**Kick-off: hand-pushed undercarriage for a small 3D-printed model excavator**

A start-up wants its first model excavators in the hands of families and hobby clubs this season. Its digger (body and arm) already exists. We supply the chassis under it: four wheels and a turning mount, with no motor or electrics. Tracks come later and will be drawn to suit our wheels.

**Use**
- Volume is 25 a year. This is a cheap product, and users should be able to repair it with hand tools.
- It is used indoors, dry, up to 35 °C.
- It rolls freely on a table without tracks. The wheels must be able to engage tracks later.

**Digger**
- It weighs 0.3 kg, with its centre of mass up to 40 mm from the turning axis.
- It is fixed by one M3 screw from above, which needs at least 4 mm of thread. Fitting it must not mean opening the chassis.
- It turns endlessly by hand, stays where it is left on a 10° slope, and doesn't drag the chassis round on a table.
- Leave at least 12 mm of height between the wheel tops and the digger's mounting face, for tracks.

**Loads at the mounting face**
- 100 N straight down, from a hand leaning on it.
- 30 N sideways, with the chassis held.
- 20 N down at 45 mm from the turning axis, in any direction, without tipping on a level table.

**Size and mass**
- At most 170 mm long, 130 mm wide and 70 mm high without the digger, to fit the carton.
- Under 300 g. Within that, put the weight low.

**Appearance**
- Black, with a bright accent colour at each wheel centre.

**Our shop**
We are a small 3D-printing workshop. The printer runs one colour at a time, and nobody has time to cut away support material. Assembly is by hand, with metric hardware bought in small lots.

## Design

**1. Turn the brief into load cases**

A hand's 100 N at the centre puts 25 N on each wheel. The 20 N load at 45 mm must fall inside the wheels' contact with the table, so that load sets the least track width. On a 10° slope the digger asks the swivel for 0.3 × 9.81 × sin 10° × 40 = 20 N mm.

At 25 units a year no mould pays, so every special piece is a filament print. PLA is stiff, prints easily and is safe at 35 °C. I allow 27 MPa along its layers.

**2. Two decks, because one piece can't print cleanly**

The digger must turn above the wheels, while the axles hang below the frame. A single frame with posts above and axle lugs below has no flat side for the bed, so it needs support. A single high plate needs none, but its lugs would be about 30 mm long, with a long lever on a root that is weak between layers.

I use a low ladder frame, 74 × 128 × 3 mm, with the axles 9.4 mm below its top. A 54 × 84 × 3 mm deck stands on it on four channel brackets, 21 mm high. The mounting face is then 17.4 mm above the wheel tops. The height also lets two M3 × 12 screws meet in each bracket on one line, with 6 mm between their tips.

**3. Put the material where the hand's load runs**

- **Deck.** The short middle bar is stiffer than the long one. I allow four fifths of the load for it, so each side rail gets some 40 N at mid-span. That is 40 × 69 / 4 = 690 N mm. A plain 8 × 3 mm rail would see 690 / 12 = 58 MPa. A 4 × 4 mm rib underneath raises the section modulus to 38 mm³ and brings it to 18 MPa.
- **Lower side rails.** Each takes 25 N near each end, 19.5 mm from the axle, or 490 N mm. A 5 × 3 mm rail alone would see 65 MPa. A rib 4 mm wide and 4 mm deep brings it to 14 MPa.
- **Lower cross bars.** At the screw holes the moment is 25 × 13.5 = 340 N mm, and only 3.6 mm of width is left. The bar alone would see 62 MPa. A 3 mm clamp strip below and the bracket's foot above share the bending, which leaves about 25 MPa.

**4. Axles that stand still**

Four stub bolts would each put a bending moment into a plastic lug. One M8 × 110 bolt right across carries that moment itself. Strength doesn't call for M8, but the two bolts weigh about 80 g at axle height, which is where the brief wants weight.

A thread turning in PLA would saw the lug, so the wheels turn and the bolt doesn't. At each wheel a steel sleeve, 10 mm outside and 6 mm long, is clamped between washer and head or end nut. At 4 N m the clamp force is about 4000 / (0.2 × 8) = 2500 N, all steel on steel. The left inner nut lies with a flat beside a stop on the frame, which keeps the axle from turning. The right inner nut only touches its lug, so no preload squeezes plastic. A saddle inside each lug lengthens the seat to 8 mm, over about six thread crests.

**5. Wheels for table and track**

The wheel is an octagon, 34 mm across flats, with eight 2 mm teeth and 41.6 mm over the tips. Flats suit flat track links and the teeth drive them. As a starting pitch, 22 links of 15.4 mm go round two such wheels at 108 mm centres. A wholly round wheel would roll smoothly but could slip in a track.

On its teeth alone the wheel would bump along a bare table, and its axle would rise and fall by 1.4 mm. Stepping over a tooth would take a push of 7.3 / 19.4 = 0.38 of the weight, and on a smooth top the wheel might slide instead. So a round rim, 42 mm across and 3 mm wide, stands beside the teeth and keeps them 0.2 mm off the table. With an assumed friction of 0.3 at the sleeve, rolling takes 0.3 × 5.2 / 21 = 0.07 of the weight. The rim is on the inner side, over the sleeve, so the load doesn't tilt the wheel. Track links must be more than 4 mm thick to lift it off the table.

The accent colour needs its own piece, so a green bush is keyed and glued into each black wheel. It runs on the sleeve with 0.4 mm of diametral play and 0.2 mm of end play each side. The separate bush also lets one wheel serve all four corners. Only the bushes differ, because a bolt head is lower than an end nut with the bolt's tip. The wheel sits between the bush's flange and the 30 mm washer, so it stays on even if the glue lets go.

**6. A swivel that holds its setting**

A ball bearing turns too freely and would need a brake. A plain joint pulled up by a screw loses its friction as the plastic wears. I use a plain thrust face, 26 mm across, pulled down by a wave washer: (1.88 − 1.5) × 21 N/mm = 8 N. Wear of 0.1 mm costs 2 N, and a thicker shim restores it.

With assumed friction of 0.35 on plastic and 0.2 on steel, the torque is 8 × (0.35 × 10.1 + 0.2 × 7.1) = 40 N mm bare. The digger's weight raises it to at least 50.

The digger's own moment is 2.94 × 40 = 118 N mm. The spring and the weight hold (8 + 2.94) × 13 = 142 N mm before the disc lifts. Beyond that, a keeper's rim 0.2 mm under the deck stops the tilt at about half a degree.

One 10 mm brass M3 insert serves both sides. The keeper's screw takes the lower half, and 4.8 mm of thread stays free for the digger. There are no cables or hoses, so nothing limits the turning.

**7. Making**

- **Lower frame, deck and disc:** top face on the bed, so lugs, ribs and pivot grow upward.
- **Brackets:** on their side, so the layers run round the channel's corners.
- **Strips:** flat, mortises up.
- **Keeper:** small end down, with a 45° taper.
- **Wheels and bushes:** axis upright, wheels with the rim down and bushes with the flange up.
- **Bought:** M8 bolts, nuts, penny washers and sleeves; M3 screws and nuts; insert, shim and wave washer.

**8. Assembly and service**

1. Lay the disc top down and melt in the insert. Add deck, shim, wave washer, keeper and M3 × 8 screw.
2. Key the four brackets to the deck, drop nuts into their pockets and drive the screws to 0.1 N m with removable thread adhesive, like every M3 screw here.
3. Stack clamp strips, lower frame and the upright deck. Drop nuts into the brackets' feet and screw the stack together from below.
4. Glue the bushes into the wheels, with the flange on the side away from the rim.
5. Build each left hub on its bolt and tighten its inner nut. Pass the bolt through both lugs, with a nut flat beside the stop.
6. Run up the right inner nut by finger. Add washer, sleeve, wheel and end nut, and hold the inner nut while tightening.

A right wheel comes off with its end nut. For a left one, the whole axle comes out and its inner nut is undone. A wheel is replaced together with its bush. A hole in the lower frame lets a screwdriver reach the keeper's screw.

**9. Check against the brief**

| Target | Verdict |
|---|---|
| 170 × 130 × 70 mm | Met: 150 × 116.6 × 59.4 mm, at the worst end play |
| Under 300 g | About 256 g estimated; to be weighed |
| 12 mm above the wheels | Met: 17.4 mm |
| M3, 4 mm of thread, chassis closed | Met: 4.8 mm, starting 1.6 mm below the top |
| 100 N down | Not yet met: about 25 MPa by hand calculation, against 27, but the notch effect of the screw holes, about 1.7, takes the peak to some 43. The lower cross bars, with their strips and brackets, have to go from 7 to about 9.5 mm wide before release, and then be tested |
| 30 N sideways | About 22 MPa in the bracket webs, against 27; their feet still to be calculated and tested |
| 20 N at 45 mm, no tipping | Met: the wheels' contact reaches 48 mm sideways and 54 mm lengthways |
| Holds on 10° | 50 N mm against 20; friction to be tested |
| Doesn't drag the chassis | Wheel grip estimated at 49 N mm bare against 40, and 74 with the digger against 50 to 57; to be tested |
| Rolls freely, takes tracks | Met on a bare table by hand calculation: rolling on the rims takes a push of 0.07 of the weight. Track fit to be tested |
| Indoors, up to 35 °C | Met: PLA softens at about 55 to 60 °C |
| Accent colour, no support, hand tools | Met: green bushes, a flat bed face for each print as in section 7, and repairs with screwdriver, spanner and socket |
| Cheap | Not costed; no tooling. Filament, hardware and hours have yet to be priced |

**Weak spots still open**
- The lower cross bars are too narrow at their screw holes, and have to be widened as the table says.
- Only the clamp of its single screw keeps the digger from turning on the disc. A locating pin would cure that, with a hole for it in the disc; I have yet to ask the start-up whether its digger can take one.
- The margin between swivel friction and wheel grip is narrow, so the shim may need trimming.

design.py (build123d, millimetres) builds the pieces and their assembly, and ends with product, the parts list, where each made piece names the folder of its shop programs. Its other words: bodies: what moves as one, the first standing still; joins: how the copies of a body hold; joints: a tree, each at 0 in the pose drawn; holds_by: the pair that keeps a setting, or hand, or load; flexible: thin and springy; rolls: how it runs on the floor; order: each copy with the way it comes from, and how far; show: about six seconds of the product at work; along: threaded on before the wire is fixed; carries: the load of its use; yearly: how many are made in a year; spec: the ratings, loads, sizes and flows of such a product; tools: tool points with their payload.

FILE: design.py
"""Undercarriage of a small printed excavator: four free track wheels, a lattice frame and a slewing disc."""

import math

from build123d import *


# Printing
LAYER = 0.2
EDGE = 0.3  # chamfer on bed edges and hole mouths
LEAD_IN = 0.5  # chamfer on bores and spigots
CORNER_R = 0.6
M3_HOLE = 3.4  # ISO 273 medium

# Wheels
WHEELBASE = 108
TEETH = 8
WHEEL_FLATS = 34
WHEEL_TIP_D = 41.6
WHEEL_RIM_D, WHEEL_RIM_T = 42, 3  # round rim that rolls on a bare table, and keeps the teeth 0.2 off it
WHEEL_W = 10
TOOTH_T = 2
TOOTH_R = 0.5
WHEEL_BORE = 23
GLUE_PLAY = 0.2  # on the diameter; the bush is bonded into the wheel with cyanoacrylate
HUB_KEY_W, HUB_KEY_H = 2, 0.8  # rib on the bush, in a keyway of the wheel
END_PLAY = 0.2  # on each side of a hub

# Hub bushes
BUSH_FLANGE_D = 25
HEAD_BUSH_PROUD = 1.8  # left, just over the bolt's head
NUT_BUSH_PROUD = 3.4  # right, just over the bolt's tip
HEAD_BUSH_R = 1
NUT_BUSH_R = 2
BUSH_BORE = 10.4  # runs on the steel sleeve
BUSH_RECESS_D = 19.4  # takes a 13 mm socket, 18.4 across

# Lower frame
FRAME_W = 74
FRAME_L = 128
FRAME_T = 3
FRAME_TOP = 30.4
END_BAR = 8
CROSS_BAR = 7
SPINE = 6
RAIL = 5
AXLE_RAIL = 10
LUG_T = 4
LUG_R = 8
LUG_GUSSET = 3
SADDLE_L = 5  # carries each lug's seat on inward, over the bolt
SADDLE_W, SADDLE_H = 14, 5.4
SADDLE_ANGLE = 75  # of its flanks
NUT_STOP_OUT, NUT_STOP_T = 2.5, 3  # shoulder beside a flat of each left axle nut
NUT_STOP_PLAY = 0.15
KEEL_H = 4  # rib under each side rail, from lug to lug
AXLE_HOLE = 8.3  # slip fit on the M8 bolt
ACCESS_HOLE = 6.6  # passes the keeper's screw and its driver
ACCESS_BOSS_D = 12

# Brackets and clamp strips
SCREW_X = 21
SCREW_Y = 34.5
BRACKET_H = 21
BRACKET_WEB = 3
BRACKET_FLANGE = 3.8  # with the rim of the nut's pocket
BRACKET_IN = 8  # screw to the back of the web
BRACKET_OUT = 4.2  # screw to the tip of the flange, with a wall outside the nut's pocket
BRACKET_ROOT_R = 0.8
NUT_POCKET_FLATS, NUT_POCKET_H = 5.7, 1.4  # for an ISO 4032 M3 nut, in each flange
NUT_WINDOW = 4.2  # the pocket is open so wide at both sides of the flange
KEY_L = 3.2  # wedge keys on both ends of the web, and under the lower frame for the strips
KEY_W = 2
KEY_H = 0.8
KEY_PLAY = 0.3
STRIP_L, STRIP_T = 49, 3

# Upper frame
DECK_W = 54
DECK_L = 84
DECK_T = 3
DECK_END_BAR = 10.5
DECK_RAIL = 8
DECK_RIB = 5
SEAT_D = 29
DECK_KEEL_W, DECK_KEEL_H = 4, 4  # rib under each side rail
DECK_KEEL_L = 61  # ends short of the spanner's room at the nuts
DECK_SPINE_W, DECK_SPINE_H = 3.6, 2  # rib under the long middle bar
DECK_CROSS_H = 1.2  # the short middle bar is deeper by this
KEEPER_ROOM_D = 24
SEAT_BORE = 12.2

# Swivel
DISC_D = 30
DISC_T = 3
DISC_GAP = 2
THRUST_D = 26
PIVOT_D = 11.8  # carries 12 mm DIN 988 rings
PIVOT_FLAT = 4.8  # axis to the flat that drives the keeper
KEEPER_D = 23
KEEPER_LIFT = 0.2  # its rim runs so far under the seat, and stops the disc at half a degree of tilt
KEEPER_FLOOR = 2.8  # under the screw's head
KEEPER_TAPER = 4.6
KEEPER_SOCKET = 1.6
KEEPER_PLAY = 0.3
SHIM_ROOM_D, SHIM_ROOM_H = 18.6, 0.8
WAVE_BORE = 16  # centres the wave washer

# Bought parts
M8, M8_FLATS, M8_NUT_H = 8, 13, 6.8  # ISO 4032
BOLT_L, BOLT_HEAD_H, BOLT_TIP = 110, 5.3, 0.6  # ISO 4017 M8
M3, M3_PITCH, M3_FLATS, M3_NUT_H = 3, 0.5, 5.5, 2.4  # ISO 4032
SCREW_L, SCREW_HEAD_D, SCREW_HEAD_H, SCREW_HEAD_R = 12, 6, 1.8, 0.9  # DIN 85 M3
SCREW_SLOT_W, SCREW_SLOT_H = 0.8, 0.8
KEEPER_SCREW_L = 8  # DIN 85 M3
INSERT_D, INSERT_L = 4, 10  # M3 heat-set insert
WASHER_D, WASHER_ID, WASHER_T = 30, 8.4, 1.5  # M8 penny washer
SLEEVE_OD, SLEEVE_ID, SLEEVE_L = 10, 8.2, 6
WAVE_OD, WAVE_ID, WAVE_T = 15.6, 12.8, 0.2
WAVE_FITTED = 1.5  # 1.88 free and 21 N/mm, so it presses with 8 N, and with 12 N at the keeper's stop
SHIM_OD, SHIM_ID, SHIM_T = 18, 12.06, 0.5  # DIN 988 12 x 18; 0.1 thicker or thinner trims the washer by 2 N
NUT_CLOCK = 10  # degrees, as the right inner nuts come to rest

# Places that follow from the sizes
HALF_PITCH = 180 / TEETH
AXLE_Z = WHEEL_RIM_D / 2
AXLE_DROP = FRAME_TOP - AXLE_Z
NUT_X = FRAME_W / 2
WASHER_X = NUT_X + M8_NUT_H
SLEEVE_X = WASHER_X + WASHER_T
WHEEL_X = SLEEVE_X + END_PLAY
HEAD_X = SLEEVE_X + SLEEVE_L
BUSH_FLOOR = SLEEVE_L - 2 * END_PLAY
HEAD_BUSH_L = WHEEL_W + HEAD_BUSH_PROUD
NUT_BUSH_L = WHEEL_W + NUT_BUSH_PROUD
KEY_X = BRACKET_IN - BRACKET_WEB / 2
STRIP_Z = FRAME_TOP - FRAME_T - STRIP_T
DECK_UNDER = FRAME_TOP + BRACKET_H
DECK_TOP = DECK_UNDER + DECK_T
DISC_TOP = DECK_TOP + DISC_GAP + DISC_T
NUT_SEAT = BRACKET_FLANGE - NUT_POCKET_H
KEEPER_TOP = DECK_UNDER - KEEPER_LIFT
WAVE_Z = DECK_UNDER - SHIM_T - WAVE_FITTED
PIVOT_END = WAVE_Z - KEEPER_SOCKET
PIVOT_L = DECK_TOP - PIVOT_END
KEEPER_T = KEEPER_TOP - PIVOT_END + KEEPER_FLOOR

ON_BASE = (Align.CENTER, Align.CENTER, Align.MIN)


def rims(part, radius):
    """The circular edges of that radius."""
    return [e for e in part.edges().filter_by(GeomType.CIRCLE) if abs(e.radius - radius) < 1e-4]


def wedge_key(play=0.0):
    """The wedge that locates a bracket or a clamp strip, standing on z = 0; with play, its mortise."""
    with BuildPart() as key:
        with BuildSketch(Plane.YZ):
            Trapezoid(KEY_L + 2 * play, KEY_H + min(play, LAYER), 45, align=(Align.CENTER, Align.MIN))
        extrude(amount=KEY_W / 2 + play, both=True)
    return key.part


def make_lower_frame():
    """Ladder frame, top face at z = 0, with a lug under each corner for the axles."""
    end_window = (FRAME_W / 2 - AXLE_RAIL - SPINE / 2, FRAME_L / 2 - END_BAR - SCREW_Y - CROSS_BAR / 2)
    mid_window = (FRAME_W / 2 - RAIL - SPINE / 2, SCREW_Y - CROSS_BAR)
    key, mortise = wedge_key(), wedge_key(KEY_PLAY)
    with BuildPart() as frame:
        with BuildSketch():
            RectangleRounded(FRAME_W, FRAME_L, CORNER_R)
            with GridLocations(SPINE + end_window[0], 2 * SCREW_Y + CROSS_BAR + end_window[1], 2, 2):
                RectangleRounded(*end_window, CORNER_R, mode=Mode.SUBTRACT)
            with GridLocations(SPINE + mid_window[0], CROSS_BAR + mid_window[1], 2, 2):
                RectangleRounded(*mid_window, CORNER_R, mode=Mode.SUBTRACT)
            Circle(ACCESS_BOSS_D / 2)
            Circle(ACCESS_HOLE / 2, mode=Mode.SUBTRACT)
        extrude(amount=-FRAME_T)
        chamfer(frame.edges().group_by(Axis.Z)[-1], EDGE)

        # Axle lugs, joined by a rib under the rail, each with a gusset against side thrust
        for side in (-1, 1):
            with BuildSketch(Plane.YZ.offset(side * FRAME_W / 2)):
                with Locations((-WHEELBASE / 2, -AXLE_DROP), (WHEELBASE / 2, -AXLE_DROP)):
                    Rectangle(2 * LUG_R, AXLE_DROP - FRAME_T, align=(Align.CENTER, Align.MIN))
                    Circle(LUG_R)
                with Locations((0, -FRAME_T)):
                    Rectangle(WHEELBASE, KEEL_H, align=(Align.CENTER, Align.MAX))
            extrude(amount=-side * LUG_T)
            root = side * (FRAME_W / 2 - LUG_T)
            for end in (-1, 1):
                with BuildSketch(Plane.XZ.offset(end * WHEELBASE / 2)):
                    Polygon((root, -FRAME_T), (root - side * LUG_GUSSET, -FRAME_T), (root, -FRAME_T - LUG_GUSSET), align=None)
                extrude(amount=LUG_R, both=True)

            # Saddles, which spread the load over six or seven crests of the bolt's thread
            with BuildSketch(Plane.YZ.offset(root)):
                with Locations((-WHEELBASE / 2, -FRAME_T), (WHEELBASE / 2, -FRAME_T)):
                    Trapezoid(SADDLE_W, SADDLE_H, SADDLE_ANGLE, rotation=180, align=(Align.CENTER, Align.MIN))
            extrude(amount=-side * SADDLE_L)

        # Axle holes in line, with a flat-topped teardrop that prints without support
        with BuildSketch(Plane.YZ):
            with Locations((-WHEELBASE / 2, -AXLE_DROP), (WHEELBASE / 2, -AXLE_DROP)):
                Circle(AXLE_HOLE / 2)
                shoulder = AXLE_HOLE / 2 * math.cos(math.radians(45))
                roof = AXLE_HOLE / 2 + EDGE
                Polygon((-shoulder, -shoulder), (roof - 2 * shoulder, -roof), (2 * shoulder - roof, -roof), (shoulder, -shoulder), align=None)
        extrude(amount=FRAME_W / 2, both=True, mode=Mode.SUBTRACT)
        cheeks = frame.faces().filter_by(Axis.X).group_by(Axis.X)
        mouths = [edge for cheek in cheeks[0] + cheeks[-1] for hole in cheek.inner_wires() for edge in hole.edges()]
        mouths += [edge for edge in rims(frame, AXLE_HOLE / 2) if abs(edge.center().X) < FRAME_W / 2 - LUG_T - SADDLE_L / 2]
        chamfer(mouths, LEAD_IN)

        # Nut stops: the left inner nut is locked on its bolt and lies with a flat against one, so the axle can't turn
        cheek, nut_corner = -FRAME_W / 2, M8_FLATS / 2 * math.tan(math.radians(30))
        top, bottom = -AXLE_DROP + nut_corner, -AXLE_DROP - nut_corner
        for end in (-1, 1):
            with BuildSketch(Plane.XZ.offset(end * (WHEELBASE / 2 - M8_FLATS / 2 - NUT_STOP_PLAY))):
                Polygon((cheek + LUG_T, bottom), (cheek + LUG_T, top + NUT_STOP_OUT), (cheek, top + NUT_STOP_OUT),
                        (cheek - NUT_STOP_OUT, top), (cheek - NUT_STOP_OUT, bottom), align=None)
            extrude(amount=-end * NUT_STOP_T)
        noses = frame.edges().filter_by(Axis.Z).group_by(Axis.X)[0].sort_by(Axis.Y)
        chamfer([noses[0], noses[-1]], EDGE)

        # Seats for the brackets above, and keys for the clamp strips below
        with GridLocations(2 * SCREW_X, 2 * SCREW_Y, 2, 2):
            Hole(M3_HOLE / 2)
        chamfer(rims(frame, M3_HOLE / 2), EDGE)
        with GridLocations(2 * (SCREW_X - KEY_X), 2 * SCREW_Y, 2, 2):
            add(mortise, rotation=(180, 0, 0), mode=Mode.SUBTRACT)
            with Locations((0, 0, -FRAME_T)):
                add(key, rotation=(180, 0, 0))
    return frame.part


def make_bracket():
    """Channel that lifts the upper frame; the screws' axis is z, the foot stands on z = 0 and the web lies toward -x."""
    key = wedge_key()
    with BuildPart() as bracket:
        with BuildSketch(Plane.XZ) as section:
            with Locations((-BRACKET_IN, 0)):
                Rectangle(BRACKET_IN + BRACKET_OUT, BRACKET_H, align=Align.MIN)
            with Locations((BRACKET_WEB - BRACKET_IN, BRACKET_FLANGE)):
                Rectangle(BRACKET_IN + BRACKET_OUT, BRACKET_H - 2 * BRACKET_FLANGE, align=Align.MIN, mode=Mode.SUBTRACT)
            fillet(section.vertices().group_by(Axis.X)[1], BRACKET_ROOT_R)
        extrude(amount=CROSS_BAR / 2, both=True)
        Hole(M3_HOLE / 2, depth=BRACKET_H)
        mouths = ShapeList(rims(bracket, M3_HOLE / 2)).group_by(Axis.Z)
        chamfer(mouths[0] + mouths[-1], EDGE)

        # Pockets that centre the nuts and keep them from turning, each with a lead-in
        for seat in (Plane.XY.offset(NUT_SEAT), Plane((0, 0, BRACKET_H - NUT_SEAT), x_dir=(1, 0, 0), z_dir=(0, 0, -1))):
            with BuildSketch(seat):
                RegularPolygon(NUT_POCKET_FLATS / 2, 6, major_radius=False, rotation=30)
                Rectangle(NUT_WINDOW, CROSS_BAR)
            extrude(amount=NUT_POCKET_H, mode=Mode.SUBTRACT)
            with BuildSketch(seat.offset(NUT_POCKET_H - EDGE)):
                RegularPolygon(NUT_POCKET_FLATS / 2, 6, major_radius=False, rotation=30)
            extrude(amount=EDGE, taper=-45, mode=Mode.SUBTRACT)
        with Locations((-KEY_X, 0, BRACKET_H), Location((-KEY_X, 0, 0), (180, 0, 0))):
            add(key)
    return bracket.part


def make_clamp_strip():
    """Backs a cross bar under the feet of two brackets; two mortises locate it on the frame's keys."""
    mortise = wedge_key(KEY_PLAY)
    with BuildPart() as strip:
        with BuildSketch():
            RectangleRounded(STRIP_L, CROSS_BAR, CORNER_R)
        extrude(amount=STRIP_T)
        chamfer(strip.edges().group_by(Axis.Z)[0], EDGE)
        with GridLocations(2 * SCREW_X, 0, 2, 1):
            Hole(M3_HOLE / 2)
        chamfer(rims(strip, M3_HOLE / 2), EDGE)
        with Locations((0, 0, STRIP_T)):
            with GridLocations(2 * (SCREW_X - KEY_X), 0, 2, 1):
                add(mortise, rotation=(180, 0, 0), mode=Mode.SUBTRACT)
    return strip.part


def make_upper_frame():
    """Rectangular frame, top face at z = 0, with two ribs that cross at the swivel's seat."""
    opening = (DECK_W - 2 * DECK_RAIL, DECK_L - 2 * DECK_END_BAR)
    mortise = wedge_key(KEY_PLAY)
    with BuildPart() as deck:
        with BuildSketch() as plan:
            Rectangle(DECK_W, DECK_L)
            Rectangle(*opening, mode=Mode.SUBTRACT)
            Rectangle(DECK_RIB, opening[1])
            Rectangle(opening[0], DECK_RIB)
            Circle(SEAT_D / 2)
            fillet(plan.vertices(), CORNER_R)
        extrude(amount=-DECK_T)
        chamfer(deck.edges().group_by(Axis.Z)[-1], EDGE)

        # Ribs underneath, which carry a hand's 100 N from the seat to the brackets
        rail_x = (DECK_W - DECK_RAIL) / 2
        for x, length, width, height in ((-rail_x, DECK_KEEL_L, DECK_KEEL_W, DECK_KEEL_H), (rail_x, DECK_KEEL_L, DECK_KEEL_W, DECK_KEEL_H),
                                         (0, 2 * SCREW_Y + CROSS_BAR, DECK_SPINE_W, DECK_SPINE_H)):
            with BuildSketch(Plane.YZ.offset(x)):
                with Locations((0, -DECK_T)):
                    Trapezoid(length, height, 45, rotation=180, align=(Align.CENTER, Align.MIN))
            extrude(amount=width / 2, both=True)
        with BuildSketch(Plane.XY.offset(-DECK_T)):
            Rectangle(2 * rail_x, DECK_RIB)
        extrude(amount=-DECK_CROSS_H)
        with BuildSketch(Plane.XY.offset(-DECK_T)):
            Circle(KEEPER_ROOM_D / 2)
        extrude(amount=-DECK_KEEL_H, mode=Mode.SUBTRACT)

        Hole(SEAT_BORE / 2)
        chamfer(rims(deck, SEAT_BORE / 2), EDGE)
        with GridLocations(2 * SCREW_X, 2 * SCREW_Y, 2, 2):
            Hole(M3_HOLE / 2)
        chamfer(rims(deck, M3_HOLE / 2), EDGE)
        with Locations((0, 0, -DECK_T)):
            with GridLocations(2 * (SCREW_X - KEY_X), 2 * SCREW_Y, 2, 2):
                add(mortise, mode=Mode.SUBTRACT)
    return deck.part


def make_swivel_disc():
    """Turntable; its thrust face is z = 0 and its pivot points down.

    One long insert is melted into the pivot, up to a shoulder. The keeper's screw takes the lower half of its thread.
    The upper 4.8 mm stay free for the digger's own M3 screw.
    """
    with BuildPart() as disc:
        with BuildSketch(Plane.XY.offset(DISC_GAP)):
            Circle(DISC_D / 2)
        extrude(amount=DISC_T)
        chamfer(rims(disc, DISC_D / 2), EDGE)
        with BuildSketch():
            Circle(THRUST_D / 2)
        extrude(amount=DISC_GAP)
        with BuildSketch():
            Circle(PIVOT_D / 2)
        extrude(amount=-PIVOT_L)
        chamfer(disc.edges().sort_by(Axis.Z)[0], EDGE)
        Hole(M3_HOLE / 2)
        chamfer(max(rims(disc, M3_HOLE / 2), key=lambda e: e.center().Z), EDGE)

        # Flat that drives the keeper
        with BuildSketch(Plane.XY.offset(-PIVOT_L)):
            with Locations((PIVOT_FLAT, 0)):
                Rectangle(PIVOT_D, PIVOT_D, align=(Align.MIN, Align.CENTER))
        extrude(amount=KEEPER_SOCKET + LAYER, mode=Mode.SUBTRACT)

        # Seat of the insert
        with BuildSketch(Plane.XY.offset(-PIVOT_L)):
            Circle(INSERT_D / 2)
        extrude(amount=INSERT_L, mode=Mode.SUBTRACT)
        chamfer(min(rims(disc, INSERT_D / 2), key=lambda e: e.center().Z), EDGE)
    return disc.part


def make_swivel_keeper():
    """Cup on the pivot's end, its rim at z = 0. It carries the wave washer, and its rim holds the disc down against tilting."""
    wave_seat = WAVE_Z - KEEPER_TOP
    with BuildPart() as keeper:
        with BuildSketch():
            Circle(KEEPER_D / 2)
        extrude(amount=-KEEPER_T)
        chamfer(keeper.edges().sort_by(Axis.Z)[0], KEEPER_TAPER)

        # Room for the shim, and the wave washer's seat
        with BuildSketch():
            Circle(SHIM_ROOM_D / 2)
        extrude(amount=-SHIM_ROOM_H, mode=Mode.SUBTRACT)
        with BuildSketch():
            Circle(WAVE_BORE / 2)
        extrude(amount=wave_seat, mode=Mode.SUBTRACT)
        chamfer(max(rims(keeper, WAVE_BORE / 2), key=lambda e: e.center().Z), LEAD_IN)

        # Socket for the pivot, with the flat that keeps the slewing torque off the screw
        with BuildSketch(Plane.XY.offset(wave_seat)):
            Circle((PIVOT_D + KEEPER_PLAY) / 2)
            with Locations((PIVOT_FLAT + KEEPER_PLAY / 2, 0)):
                Rectangle(PIVOT_D, PIVOT_D, align=(Align.MIN, Align.CENTER), mode=Mode.SUBTRACT)
        extrude(amount=-KEEPER_SOCKET, mode=Mode.SUBTRACT)
        chamfer(keeper.faces().filter_by(Axis.Z).filter_by_position(Axis.Z, wave_seat - LAYER, wave_seat + LAYER)[0].inner_wires()[0].edges(), EDGE)
        Hole(M3_HOLE / 2)
        chamfer(min(rims(keeper, M3_HOLE / 2), key=lambda e: e.center().Z), EDGE)
    return keeper.part


def make_wheel():
    """Octagonal track wheel with a tooth on each corner, standing on its round rim at z = 0; the rim goes inward, over the sleeve."""
    with BuildPart() as wheel:
        Cylinder(WHEEL_RIM_D / 2, WHEEL_RIM_T, align=ON_BASE)
        with BuildSketch(Plane.XY.offset(WHEEL_RIM_T)) as outline:
            RegularPolygon(WHEEL_FLATS / 2, TEETH, major_radius=False, rotation=HALF_PITCH)
            with PolarLocations(0, TEETH, start_angle=HALF_PITCH):
                Rectangle(WHEEL_TIP_D / 2, TOOTH_T, align=(Align.MIN, Align.CENTER))
            fillet(outline.vertices(), TOOTH_R)
        extrude(amount=WHEEL_W - WHEEL_RIM_T)
        chamfer(wheel.edges().group_by(Axis.Z)[0] + wheel.edges().group_by(Axis.Z)[-1], EDGE)
        Hole(WHEEL_BORE / 2)
        chamfer(rims(wheel, WHEEL_BORE / 2), (BUSH_FLANGE_D - WHEEL_BORE) / 2)

        # Keyway, under the bush's flange
        with BuildSketch():
            Rectangle(WHEEL_BORE / 2 + HUB_KEY_H, HUB_KEY_W + KEY_PLAY, align=(Align.MIN, Align.CENTER))
        extrude(amount=WHEEL_W, mode=Mode.SUBTRACT)
    return wheel.part


def hub_bush(length, crown_r):
    """A wheel's bearing insert, with a coned flange, a key and a recess for a socket; z = 0 is flush with the wheel's inner face."""
    seat_r, flange_r = (WHEEL_BORE - GLUE_PLAY) / 2, BUSH_FLANGE_D / 2
    with BuildPart() as bush:
        with BuildSketch(Plane.XZ) as section:
            Polygon((0, 0), (seat_r, 0), (seat_r, WHEEL_W - (flange_r - seat_r)), (flange_r, WHEEL_W),
                    (flange_r, length), (0, length), align=None)
            fillet(section.vertices().group_by(Axis.Y)[-1].sort_by(Axis.X)[-1], crown_r)
        revolve(axis=Axis.Z)
        with Locations((0, 0, length)):
            CounterBoreHole(BUSH_BORE / 2, BUSH_RECESS_D / 2, length - BUSH_FLOOR)
        chamfer(bush.edges().filter_by(GeomType.CIRCLE).group_by(Axis.Z)[0], LEAD_IN)
        chamfer(bush.faces().sort_by(Axis.Z)[-1].inner_wires()[0].edges(), EDGE)

        # Key, which runs out in the cone
        with BuildSketch(Plane.XZ) as key:
            with Locations((seat_r + HUB_KEY_H, 0)):
                Rectangle(HUB_KEY_H + 2 * LEAD_IN, WHEEL_W, align=(Align.MAX, Align.MIN))
            chamfer(key.vertices().group_by(Axis.Y)[0].sort_by(Axis.X)[-1], LEAD_IN)
        extrude(amount=HUB_KEY_W / 2, both=True)
    return bush.part


def make_head_bush():
    """Left hub, round the bolt's head."""
    return hub_bush(HEAD_BUSH_L, HEAD_BUSH_R)


def make_nut_bush():
    """Right hub, round the end nut."""
    return hub_bush(NUT_BUSH_L, NUT_BUSH_R)


def hexagon_blank(flats, height):
    """Blank of a nut or bolt head, its corners turned off at 30 degrees."""
    face_r, clear_r = 0.95 * flats / 2, 1.2 * flats / 2
    drop = (clear_r - face_r) * math.tan(math.radians(30))
    with BuildPart() as hexagon:
        with BuildSketch():
            RegularPolygon(flats / 2, 6, major_radius=False)
        extrude(amount=height)
        with BuildSketch(Plane.XZ):
            Polygon((0, 0), (face_r, 0), (clear_r, drop), (clear_r, height - drop), (face_r, height), (0, height), align=None)
        revolve(axis=Axis.Z, mode=Mode.INTERSECT)
    return hexagon.part


def hexagon_nut(thread, flats, height):
    blank = hexagon_blank(flats, height)
    with BuildPart() as nut:
        add(blank)
        Hole(thread / 2)
    return nut.part


def make_nut_m8():
    return hexagon_nut(M8, M8_FLATS, M8_NUT_H)


def make_nut_m3():
    return hexagon_nut(M3, M3_FLATS, M3_NUT_H)


def make_swivel_insert():
    with BuildPart() as insert:
        with BuildSketch():
            Circle(INSERT_D / 2)
            Circle(M3 / 2, mode=Mode.SUBTRACT)
        extrude(amount=-INSERT_L)
    return insert.part


def make_axle_bolt():
    head = hexagon_blank(M8_FLATS, BOLT_HEAD_H)
    with BuildPart() as bolt:
        add(head)
        with BuildSketch():
            Circle(M8 / 2)
        extrude(amount=-BOLT_L)
        chamfer(bolt.edges().sort_by(Axis.Z)[0], BOLT_TIP)
    return bolt.part


def pan_head_screw(length):
    with BuildPart() as screw:
        Cylinder(SCREW_HEAD_D / 2, SCREW_HEAD_H, align=ON_BASE)
        fillet(screw.edges().sort_by(Axis.Z)[-1], SCREW_HEAD_R)
        with BuildSketch():
            Circle(M3 / 2)
        extrude(amount=-length)
        chamfer(screw.edges().sort_by(Axis.Z)[0], EDGE)
        with BuildSketch(Plane.XY.offset(SCREW_HEAD_H)):
            Rectangle(2 * SCREW_HEAD_D, SCREW_SLOT_W)
        extrude(amount=-SCREW_SLOT_H, mode=Mode.SUBTRACT)
    return screw.part


def make_screw_m3():
    return pan_head_screw(SCREW_L)


def make_keeper_screw():
    return pan_head_screw(KEEPER_SCREW_L)


def make_axle_washer():
    with BuildPart() as washer:
        Cylinder(WASHER_D / 2, WASHER_T, align=ON_BASE)
        fillet(washer.edges().filter_by(GeomType.CIRCLE).sort_by(Axis.Z)[-1], 0.2 * WASHER_T)  # the punch rolls one edge over
        Hole(WASHER_ID / 2)
    return washer.part


def make_axle_sleeve():
    with BuildPart() as sleeve:
        Cylinder(SLEEVE_OD / 2, SLEEVE_L, align=ON_BASE)
        Hole(SLEEVE_ID / 2)
    return sleeve.part


def make_shim():
    with BuildPart() as shim:
        Cylinder(SHIM_OD / 2, SHIM_T, align=ON_BASE)
        Hole(SHIM_ID / 2)
    return shim.part


def wave_line(radius):
    turns = [math.radians(10 * i) for i in range(36)]
    wave = (WAVE_FITTED - WAVE_T) / 2
    return Edge.make_spline([(radius * math.cos(a), radius * math.sin(a), wave + wave * math.cos(3 * a)) for a in turns], periodic=True)


def make_wave_washer():
    with BuildPart() as washer:
        sheet = Face.make_surface_from_curves(wave_line(WAVE_ID / 2), wave_line(WAVE_OD / 2))
        extrude(sheet, amount=WAVE_T, dir=(0, 0, 1))
    return washer.part


# Corners in the order near left, near right, far left, far right, as (side, end)
CORNERS = [(-1, -1), (1, -1), (-1, 1), (1, 1)]
ENDS = (-1, 1)


def on_axle(side, end, x, clock=0):
    """On an axle at x from the middle, with z pointing outward."""
    return Pos(side * x, end * WHEELBASE / 2, AXLE_Z) * Rot(clock, 0, 0) * Rot(0, side * 90, 0)


def on_post(side, end, z):
    """On a bracket's screw line at height z, with x pointing outward."""
    return Pos(side * SCREW_X, end * SCREW_Y, z) * Rot(0, 0, 90 - side * 90)


if __name__ == "__main__":
    bracket, strip, wheel = make_bracket(), make_clamp_strip(), make_wheel()
    head_bush, nut_bush, sleeve = make_head_bush(), make_nut_bush(), make_axle_sleeve()
    bolt, washer, screw = make_axle_bolt(), make_axle_washer(), make_screw_m3()
    nut_m8, nut_m3 = make_nut_m8(), make_nut_m3()
    over, pocketed = Rot(180, 0, 0), Rot(0, 0, 30)
    assembly = Compound(children=[
        Pos(0, 0, FRAME_TOP) * make_lower_frame(),  # Lower frame-1
        Pos(0, 0, DECK_TOP) * make_upper_frame(),  # Upper frame-1
        *[on_post(*c, FRAME_TOP) * bracket for c in CORNERS],  # Bracket
        *[Pos(0, end * SCREW_Y, STRIP_Z) * strip for end in ENDS],  # Clamp strip
        *[on_post(*c, STRIP_Z) * over * screw for c in CORNERS],  # Screw M3
        *[on_post(*c, FRAME_TOP + NUT_SEAT) * pocketed * nut_m3 for c in CORNERS],  # Nut M3
        *[on_post(*c, DECK_TOP) * screw for c in CORNERS],  # Screw M3
        *[on_post(*c, DECK_UNDER - NUT_SEAT) * over * pocketed * nut_m3 for c in CORNERS],  # Nut M3
        Pos(0, 0, DECK_TOP) * make_swivel_disc(),  # Swivel disc-1
        Pos(0, 0, DECK_UNDER - SHIM_T) * make_shim(),  # Shim-1
        Pos(0, 0, WAVE_Z) * make_wave_washer(),  # Wave washer-1
        Pos(0, 0, KEEPER_TOP) * make_swivel_keeper(),  # Swivel keeper-1
        Pos(0, 0, KEEPER_TOP - KEEPER_T) * over * make_keeper_screw(),  # Keeper screw-1
        Pos(0, 0, PIVOT_END) * over * make_swivel_insert(),  # Swivel insert-1
        *[on_axle(-1, end, HEAD_X) * bolt for end in ENDS],  # Axle bolt
        *[on_axle(side, end, NUT_X, NUT_CLOCK if side > 0 else 0) * nut_m8 for side, end in CORNERS],  # Nut M8
        *[on_axle(1, end, HEAD_X) * nut_m8 for end in ENDS],  # Nut M8
        *[on_axle(*c, SLEEVE_X) * over * washer for c in CORNERS],  # Axle washer
        *[on_axle(*c, SLEEVE_X) * sleeve for c in CORNERS],  # Axle sleeve
        *[on_axle(-1, end, WHEEL_X) * head_bush for end in ENDS],  # Head bush
        *[on_axle(1, end, WHEEL_X) * nut_bush for end in ENDS],  # Nut bush
        *[on_axle(*c, WHEEL_X) * wheel for c in CORNERS],  # Wheel
    ])


def copies(name, *numbers):
    return [f"{name}-{n}" for n in numbers]


def axle_steps(name, left, right, number):
    """Each bush is glued into its wheel. The left hub is built on its bolt at the bench; the right one follows once the bolt is through the lugs.

    Each hub is tightened to 4 N m through its steel sleeve, which locks its nuts and leaves the wheel free.
    The left inner nut slides in beside its stop, which keeps the axle from turning, so the lugs need no clamping:
    the right inner nut is only run up to its lug by finger, and is held by a spanner while the end nut is tightened.
    """
    return [
        {"group": name + " left wheel", "steps": [
            {"put": copies("Wheel", left)},
            {"put": copies("Head bush", number), "from": [-1, 0, 0], "travel": 15}]},
        {"group": name + " right wheel", "steps": [
            {"put": copies("Wheel", right)},
            {"put": copies("Nut bush", number), "from": [1, 0, 0], "travel": 15}]},
        {"group": name, "steps": [
            {"put": copies("Axle bolt", number)},
            {"put": copies("Axle sleeve", left), "from": [1, 0, 0], "travel": 115},
            {"put": [f"@{name} left wheel"], "from": [1, 0, 0], "travel": 120},
            {"put": copies("Axle washer", left), "from": [1, 0, 0], "travel": 110},
            {"put": copies("Nut M8", left), "from": [1, 0, 0], "travel": 110}]},
        {"put": ["@" + name], "from": [-1, 0, 0], "travel": 110},
        {"put": copies("Nut M8", right), "from": [1, 0, 0], "travel": 30},
        {"put": copies("Axle washer", right), "from": [1, 0, 0], "travel": 25},
        {"put": copies("Axle sleeve", right), "from": [1, 0, 0], "travel": 20},
        {"put": [f"@{name} right wheel"], "from": [1, 0, 0], "travel": 25},
        {"put": copies("Nut M8", 4 + number), "from": [1, 0, 0], "travel": 15},
    ]


BLACK, GREEN = "#2b2a2d plastic", "#9be063 plastic"
WHEELS = ["near left wheel", "near right wheel", "far left wheel", "far right wheel"]
HUBS = ["Head bush-1", "Nut bush-1", "Head bush-2", "Nut bush-2"]
UP, DOWN = [0, 0, 1], [0, 0, -1]

# The chassis is pushed and slewed by hand: it has no motor, board, cable or supply.
product = {
    "name": "Printed excavator undercarriage",
    "yearly": 25,
    "pieces": {
        "Lower frame": {"folder": "lower_frame", "material": "PLA", "finish": BLACK},
        "Upper frame": {"folder": "upper_frame", "material": "PLA", "finish": BLACK},
        "Bracket": {"folder": "bracket", "material": "PLA", "finish": BLACK},
        "Clamp strip": {"folder": "clamp_strip", "material": "PLA", "finish": BLACK},
        "Swivel disc": {"folder": "swivel_disc", "material": "PLA", "finish": BLACK},
        "Swivel keeper": {"folder": "swivel_keeper", "material": "PLA", "finish": BLACK},
        "Wheel": {"folder": "wheel", "material": "PLA", "finish": BLACK},
        "Head bush": {"folder": "head_bush", "material": "PLA", "finish": GREEN},
        "Nut bush": {"folder": "nut_bush", "material": "PLA", "finish": GREEN},
        "Axle bolt": {"bought": f"ISO4017 M8x{BOLT_L}", "finish": "zinc steel"},
        "Nut M8": {"bought": "ISO4032 M8", "finish": "zinc steel"},
        "Axle washer": {"bought": "large or penny washer M8, 30 x 1.5, zinc steel", "material": "mild steel", "finish": "zinc steel", "grams": 7.67},
        "Axle sleeve": {"bought": f"steel spacer sleeve M8, {SLEEVE_ID} x {SLEEVE_OD} x {SLEEVE_L}", "material": "mild steel", "finish": "zinc steel", "grams": 1.2},
        "Screw M3": {"bought": f"slotted pan head screw DIN85 M3x{SCREW_L}", "material": "mild steel", "finish": "zinc steel", "grams": 0.9,
                     "threads": [{"male": True, "d": M3, "pitch": M3_PITCH, "from": [0, 0, 0], "to": [0, 0, -SCREW_L]}]},
        "Nut M3": {"bought": "ISO4032 M3", "finish": "zinc steel"},
        "Keeper screw": {"bought": f"slotted pan head screw DIN85 M3x{KEEPER_SCREW_L}", "material": "mild steel", "finish": "zinc steel", "grams": 0.7,
                         "threads": [{"male": True, "d": M3, "pitch": M3_PITCH, "from": [0, 0, 0], "to": [0, 0, -KEEPER_SCREW_L]}]},
        "Swivel insert": {"bought": f"INSERT M3x{INSERT_L}", "finish": "brass"},
        "Shim": {"bought": "shim ring 12 x 18 x 0.5, steel, DIN 988", "material": "steel strip, cold rolled", "finish": "steel", "grams": 0.555},
        # The name gives its rating at 0.9 high; here it stands 1.5 high and presses with 8 N
        "Wave washer": {"bought": "wave spring washer for bearing 625, 15.6 x 12.8 x 0.2, 20 N", "material": "spring steel", "finish": "bright steel", "grams": 0.098, "flexible": True},
    },
    "bodies": {
        "chassis": ["Lower frame-1"],
        "turntable": ["Swivel disc-1", "Swivel keeper-1", "Wave washer-1", "Keeper screw-1", "Swivel insert-1"],
        **{name: [f"Wheel-{n}", hub] for n, (name, hub) in enumerate(zip(WHEELS, HUBS), 1)},
    },
    "joins": [
        *[[f"Nut M3-{n}", f"Screw M3-{n}", "glue"] for n in range(1, 9)],
        ["Keeper screw-1", "Swivel insert-1", "glue"],
        ["Swivel insert-1", "Swivel disc-1", "press"],  # pressed in hot
        *[[hub, f"Wheel-{n}", "glue"] for n, hub in enumerate(HUBS, 1)],  # cyanoacrylate
    ],
    "joints": [
        # It slews at 40 N mm bare and 50 to 57 with the digger. The wheels' grip on a table holds 49 and 74,
        # and the digger on a 10 degree slope asks 20
        {"name": "swivel", "type": "hinge", "on": "chassis", "moves": "turntable", "at": [0, 0, DECK_TOP], "axis": UP, "holds_by": ["Wave washer-1", "Shim-1"]},
        *[{"name": name, "type": "hinge", "on": "chassis", "moves": name, "at": [side * (WHEEL_X + WHEEL_W / 2), end * WHEELBASE / 2, AXLE_Z], "axis": [1, 0, 0]}
          for name, (side, end) in zip(WHEELS, CORNERS)],
    ],
    "rolls": {"along": [0, -1, 0], "wheels": [[name, f"Wheel-{n}"] for n, name in enumerate(WHEELS, 1)]},
    "tools": [{"on": "Swivel disc-1", "at": [0, 0, DISC_TOP], "payload_kg": 0.3}],
    "carries": [{"on": ["Swivel disc-1"], "newtons": 20}],  # the digger and the hand that pushes it
    "order": [
        {"group": "deck", "steps": [
            {"put": ["Swivel disc-1"]},
            {"put": ["Swivel insert-1"], "from": DOWN, "travel": 15},
            {"put": ["Upper frame-1"], "from": DOWN, "travel": 10},
            {"put": ["Shim-1"], "from": DOWN, "travel": 10},
            {"put": ["Wave washer-1"], "from": DOWN, "travel": 10},
            {"put": ["Swivel keeper-1"], "from": DOWN, "travel": 10},
            {"put": ["Keeper screw-1"], "from": DOWN, "travel": 15},
            {"put": copies("Bracket", 1, 2, 3, 4), "from": DOWN, "travel": 10},
            {"put": copies("Nut M3", 5, 7), "path": [[0, 0, -4], [-20, 0, 0]]},
            {"put": copies("Nut M3", 6, 8), "path": [[0, 0, -4], [20, 0, 0]]},
            {"put": copies("Screw M3", 5, 6, 7, 8), "from": UP, "travel": 20}]},
        # The rest is stacked upright, on the two strips
        {"put": copies("Clamp strip", 1, 2)},
        {"put": ["Lower frame-1"], "from": UP, "travel": 20},
        {"put": ["@deck"], "from": UP, "travel": 15},
        {"put": copies("Nut M3", 1, 3), "path": [[0, 0, 4], [-20, 0, 0]]},
        {"put": copies("Nut M3", 2, 4), "path": [[0, 0, 4], [20, 0, 0]]},
        {"put": copies("Screw M3", 1, 2, 3, 4), "from": DOWN, "travel": 20},
        *axle_steps("near axle", 1, 2, 1),
        *axle_steps("far axle", 3, 4, 2),
    ],
    "show": [
        {"move": {"roll": 130}, "seconds": 1.6},
        {"move": {"swivel": 180}, "seconds": 1.3},
        {"move": {"swivel": -90}, "seconds": 1.5},
        {"move": {"roll": 0, "swivel": 0}, "seconds": 1.6},
    ],
    "spec": {
        "size": [2 * WHEEL_X + HEAD_BUSH_L + NUT_BUSH_L, WHEELBASE + 2 * AXLE_Z, DISC_TOP],
        "grams": 256,
        "loads": [{"on": "Swivel disc-1", "newtons": 100, "way": DOWN, "at": [0, 0, DISC_TOP]},  # a hand leaning on it
                  {"on": "Swivel disc-1", "newtons": 30, "way": [1, 0, 0], "at": [0, 0, DISC_TOP]},  # a shove from the side
                  {"on": "Swivel disc-1", "newtons": 20, "way": DOWN, "at": [45, 0, DISC_TOP]}],  # the digger and a hand, out on its arm
        "mates": [["Swivel insert-1", "M3"]],  # the digger's screw
    },
}
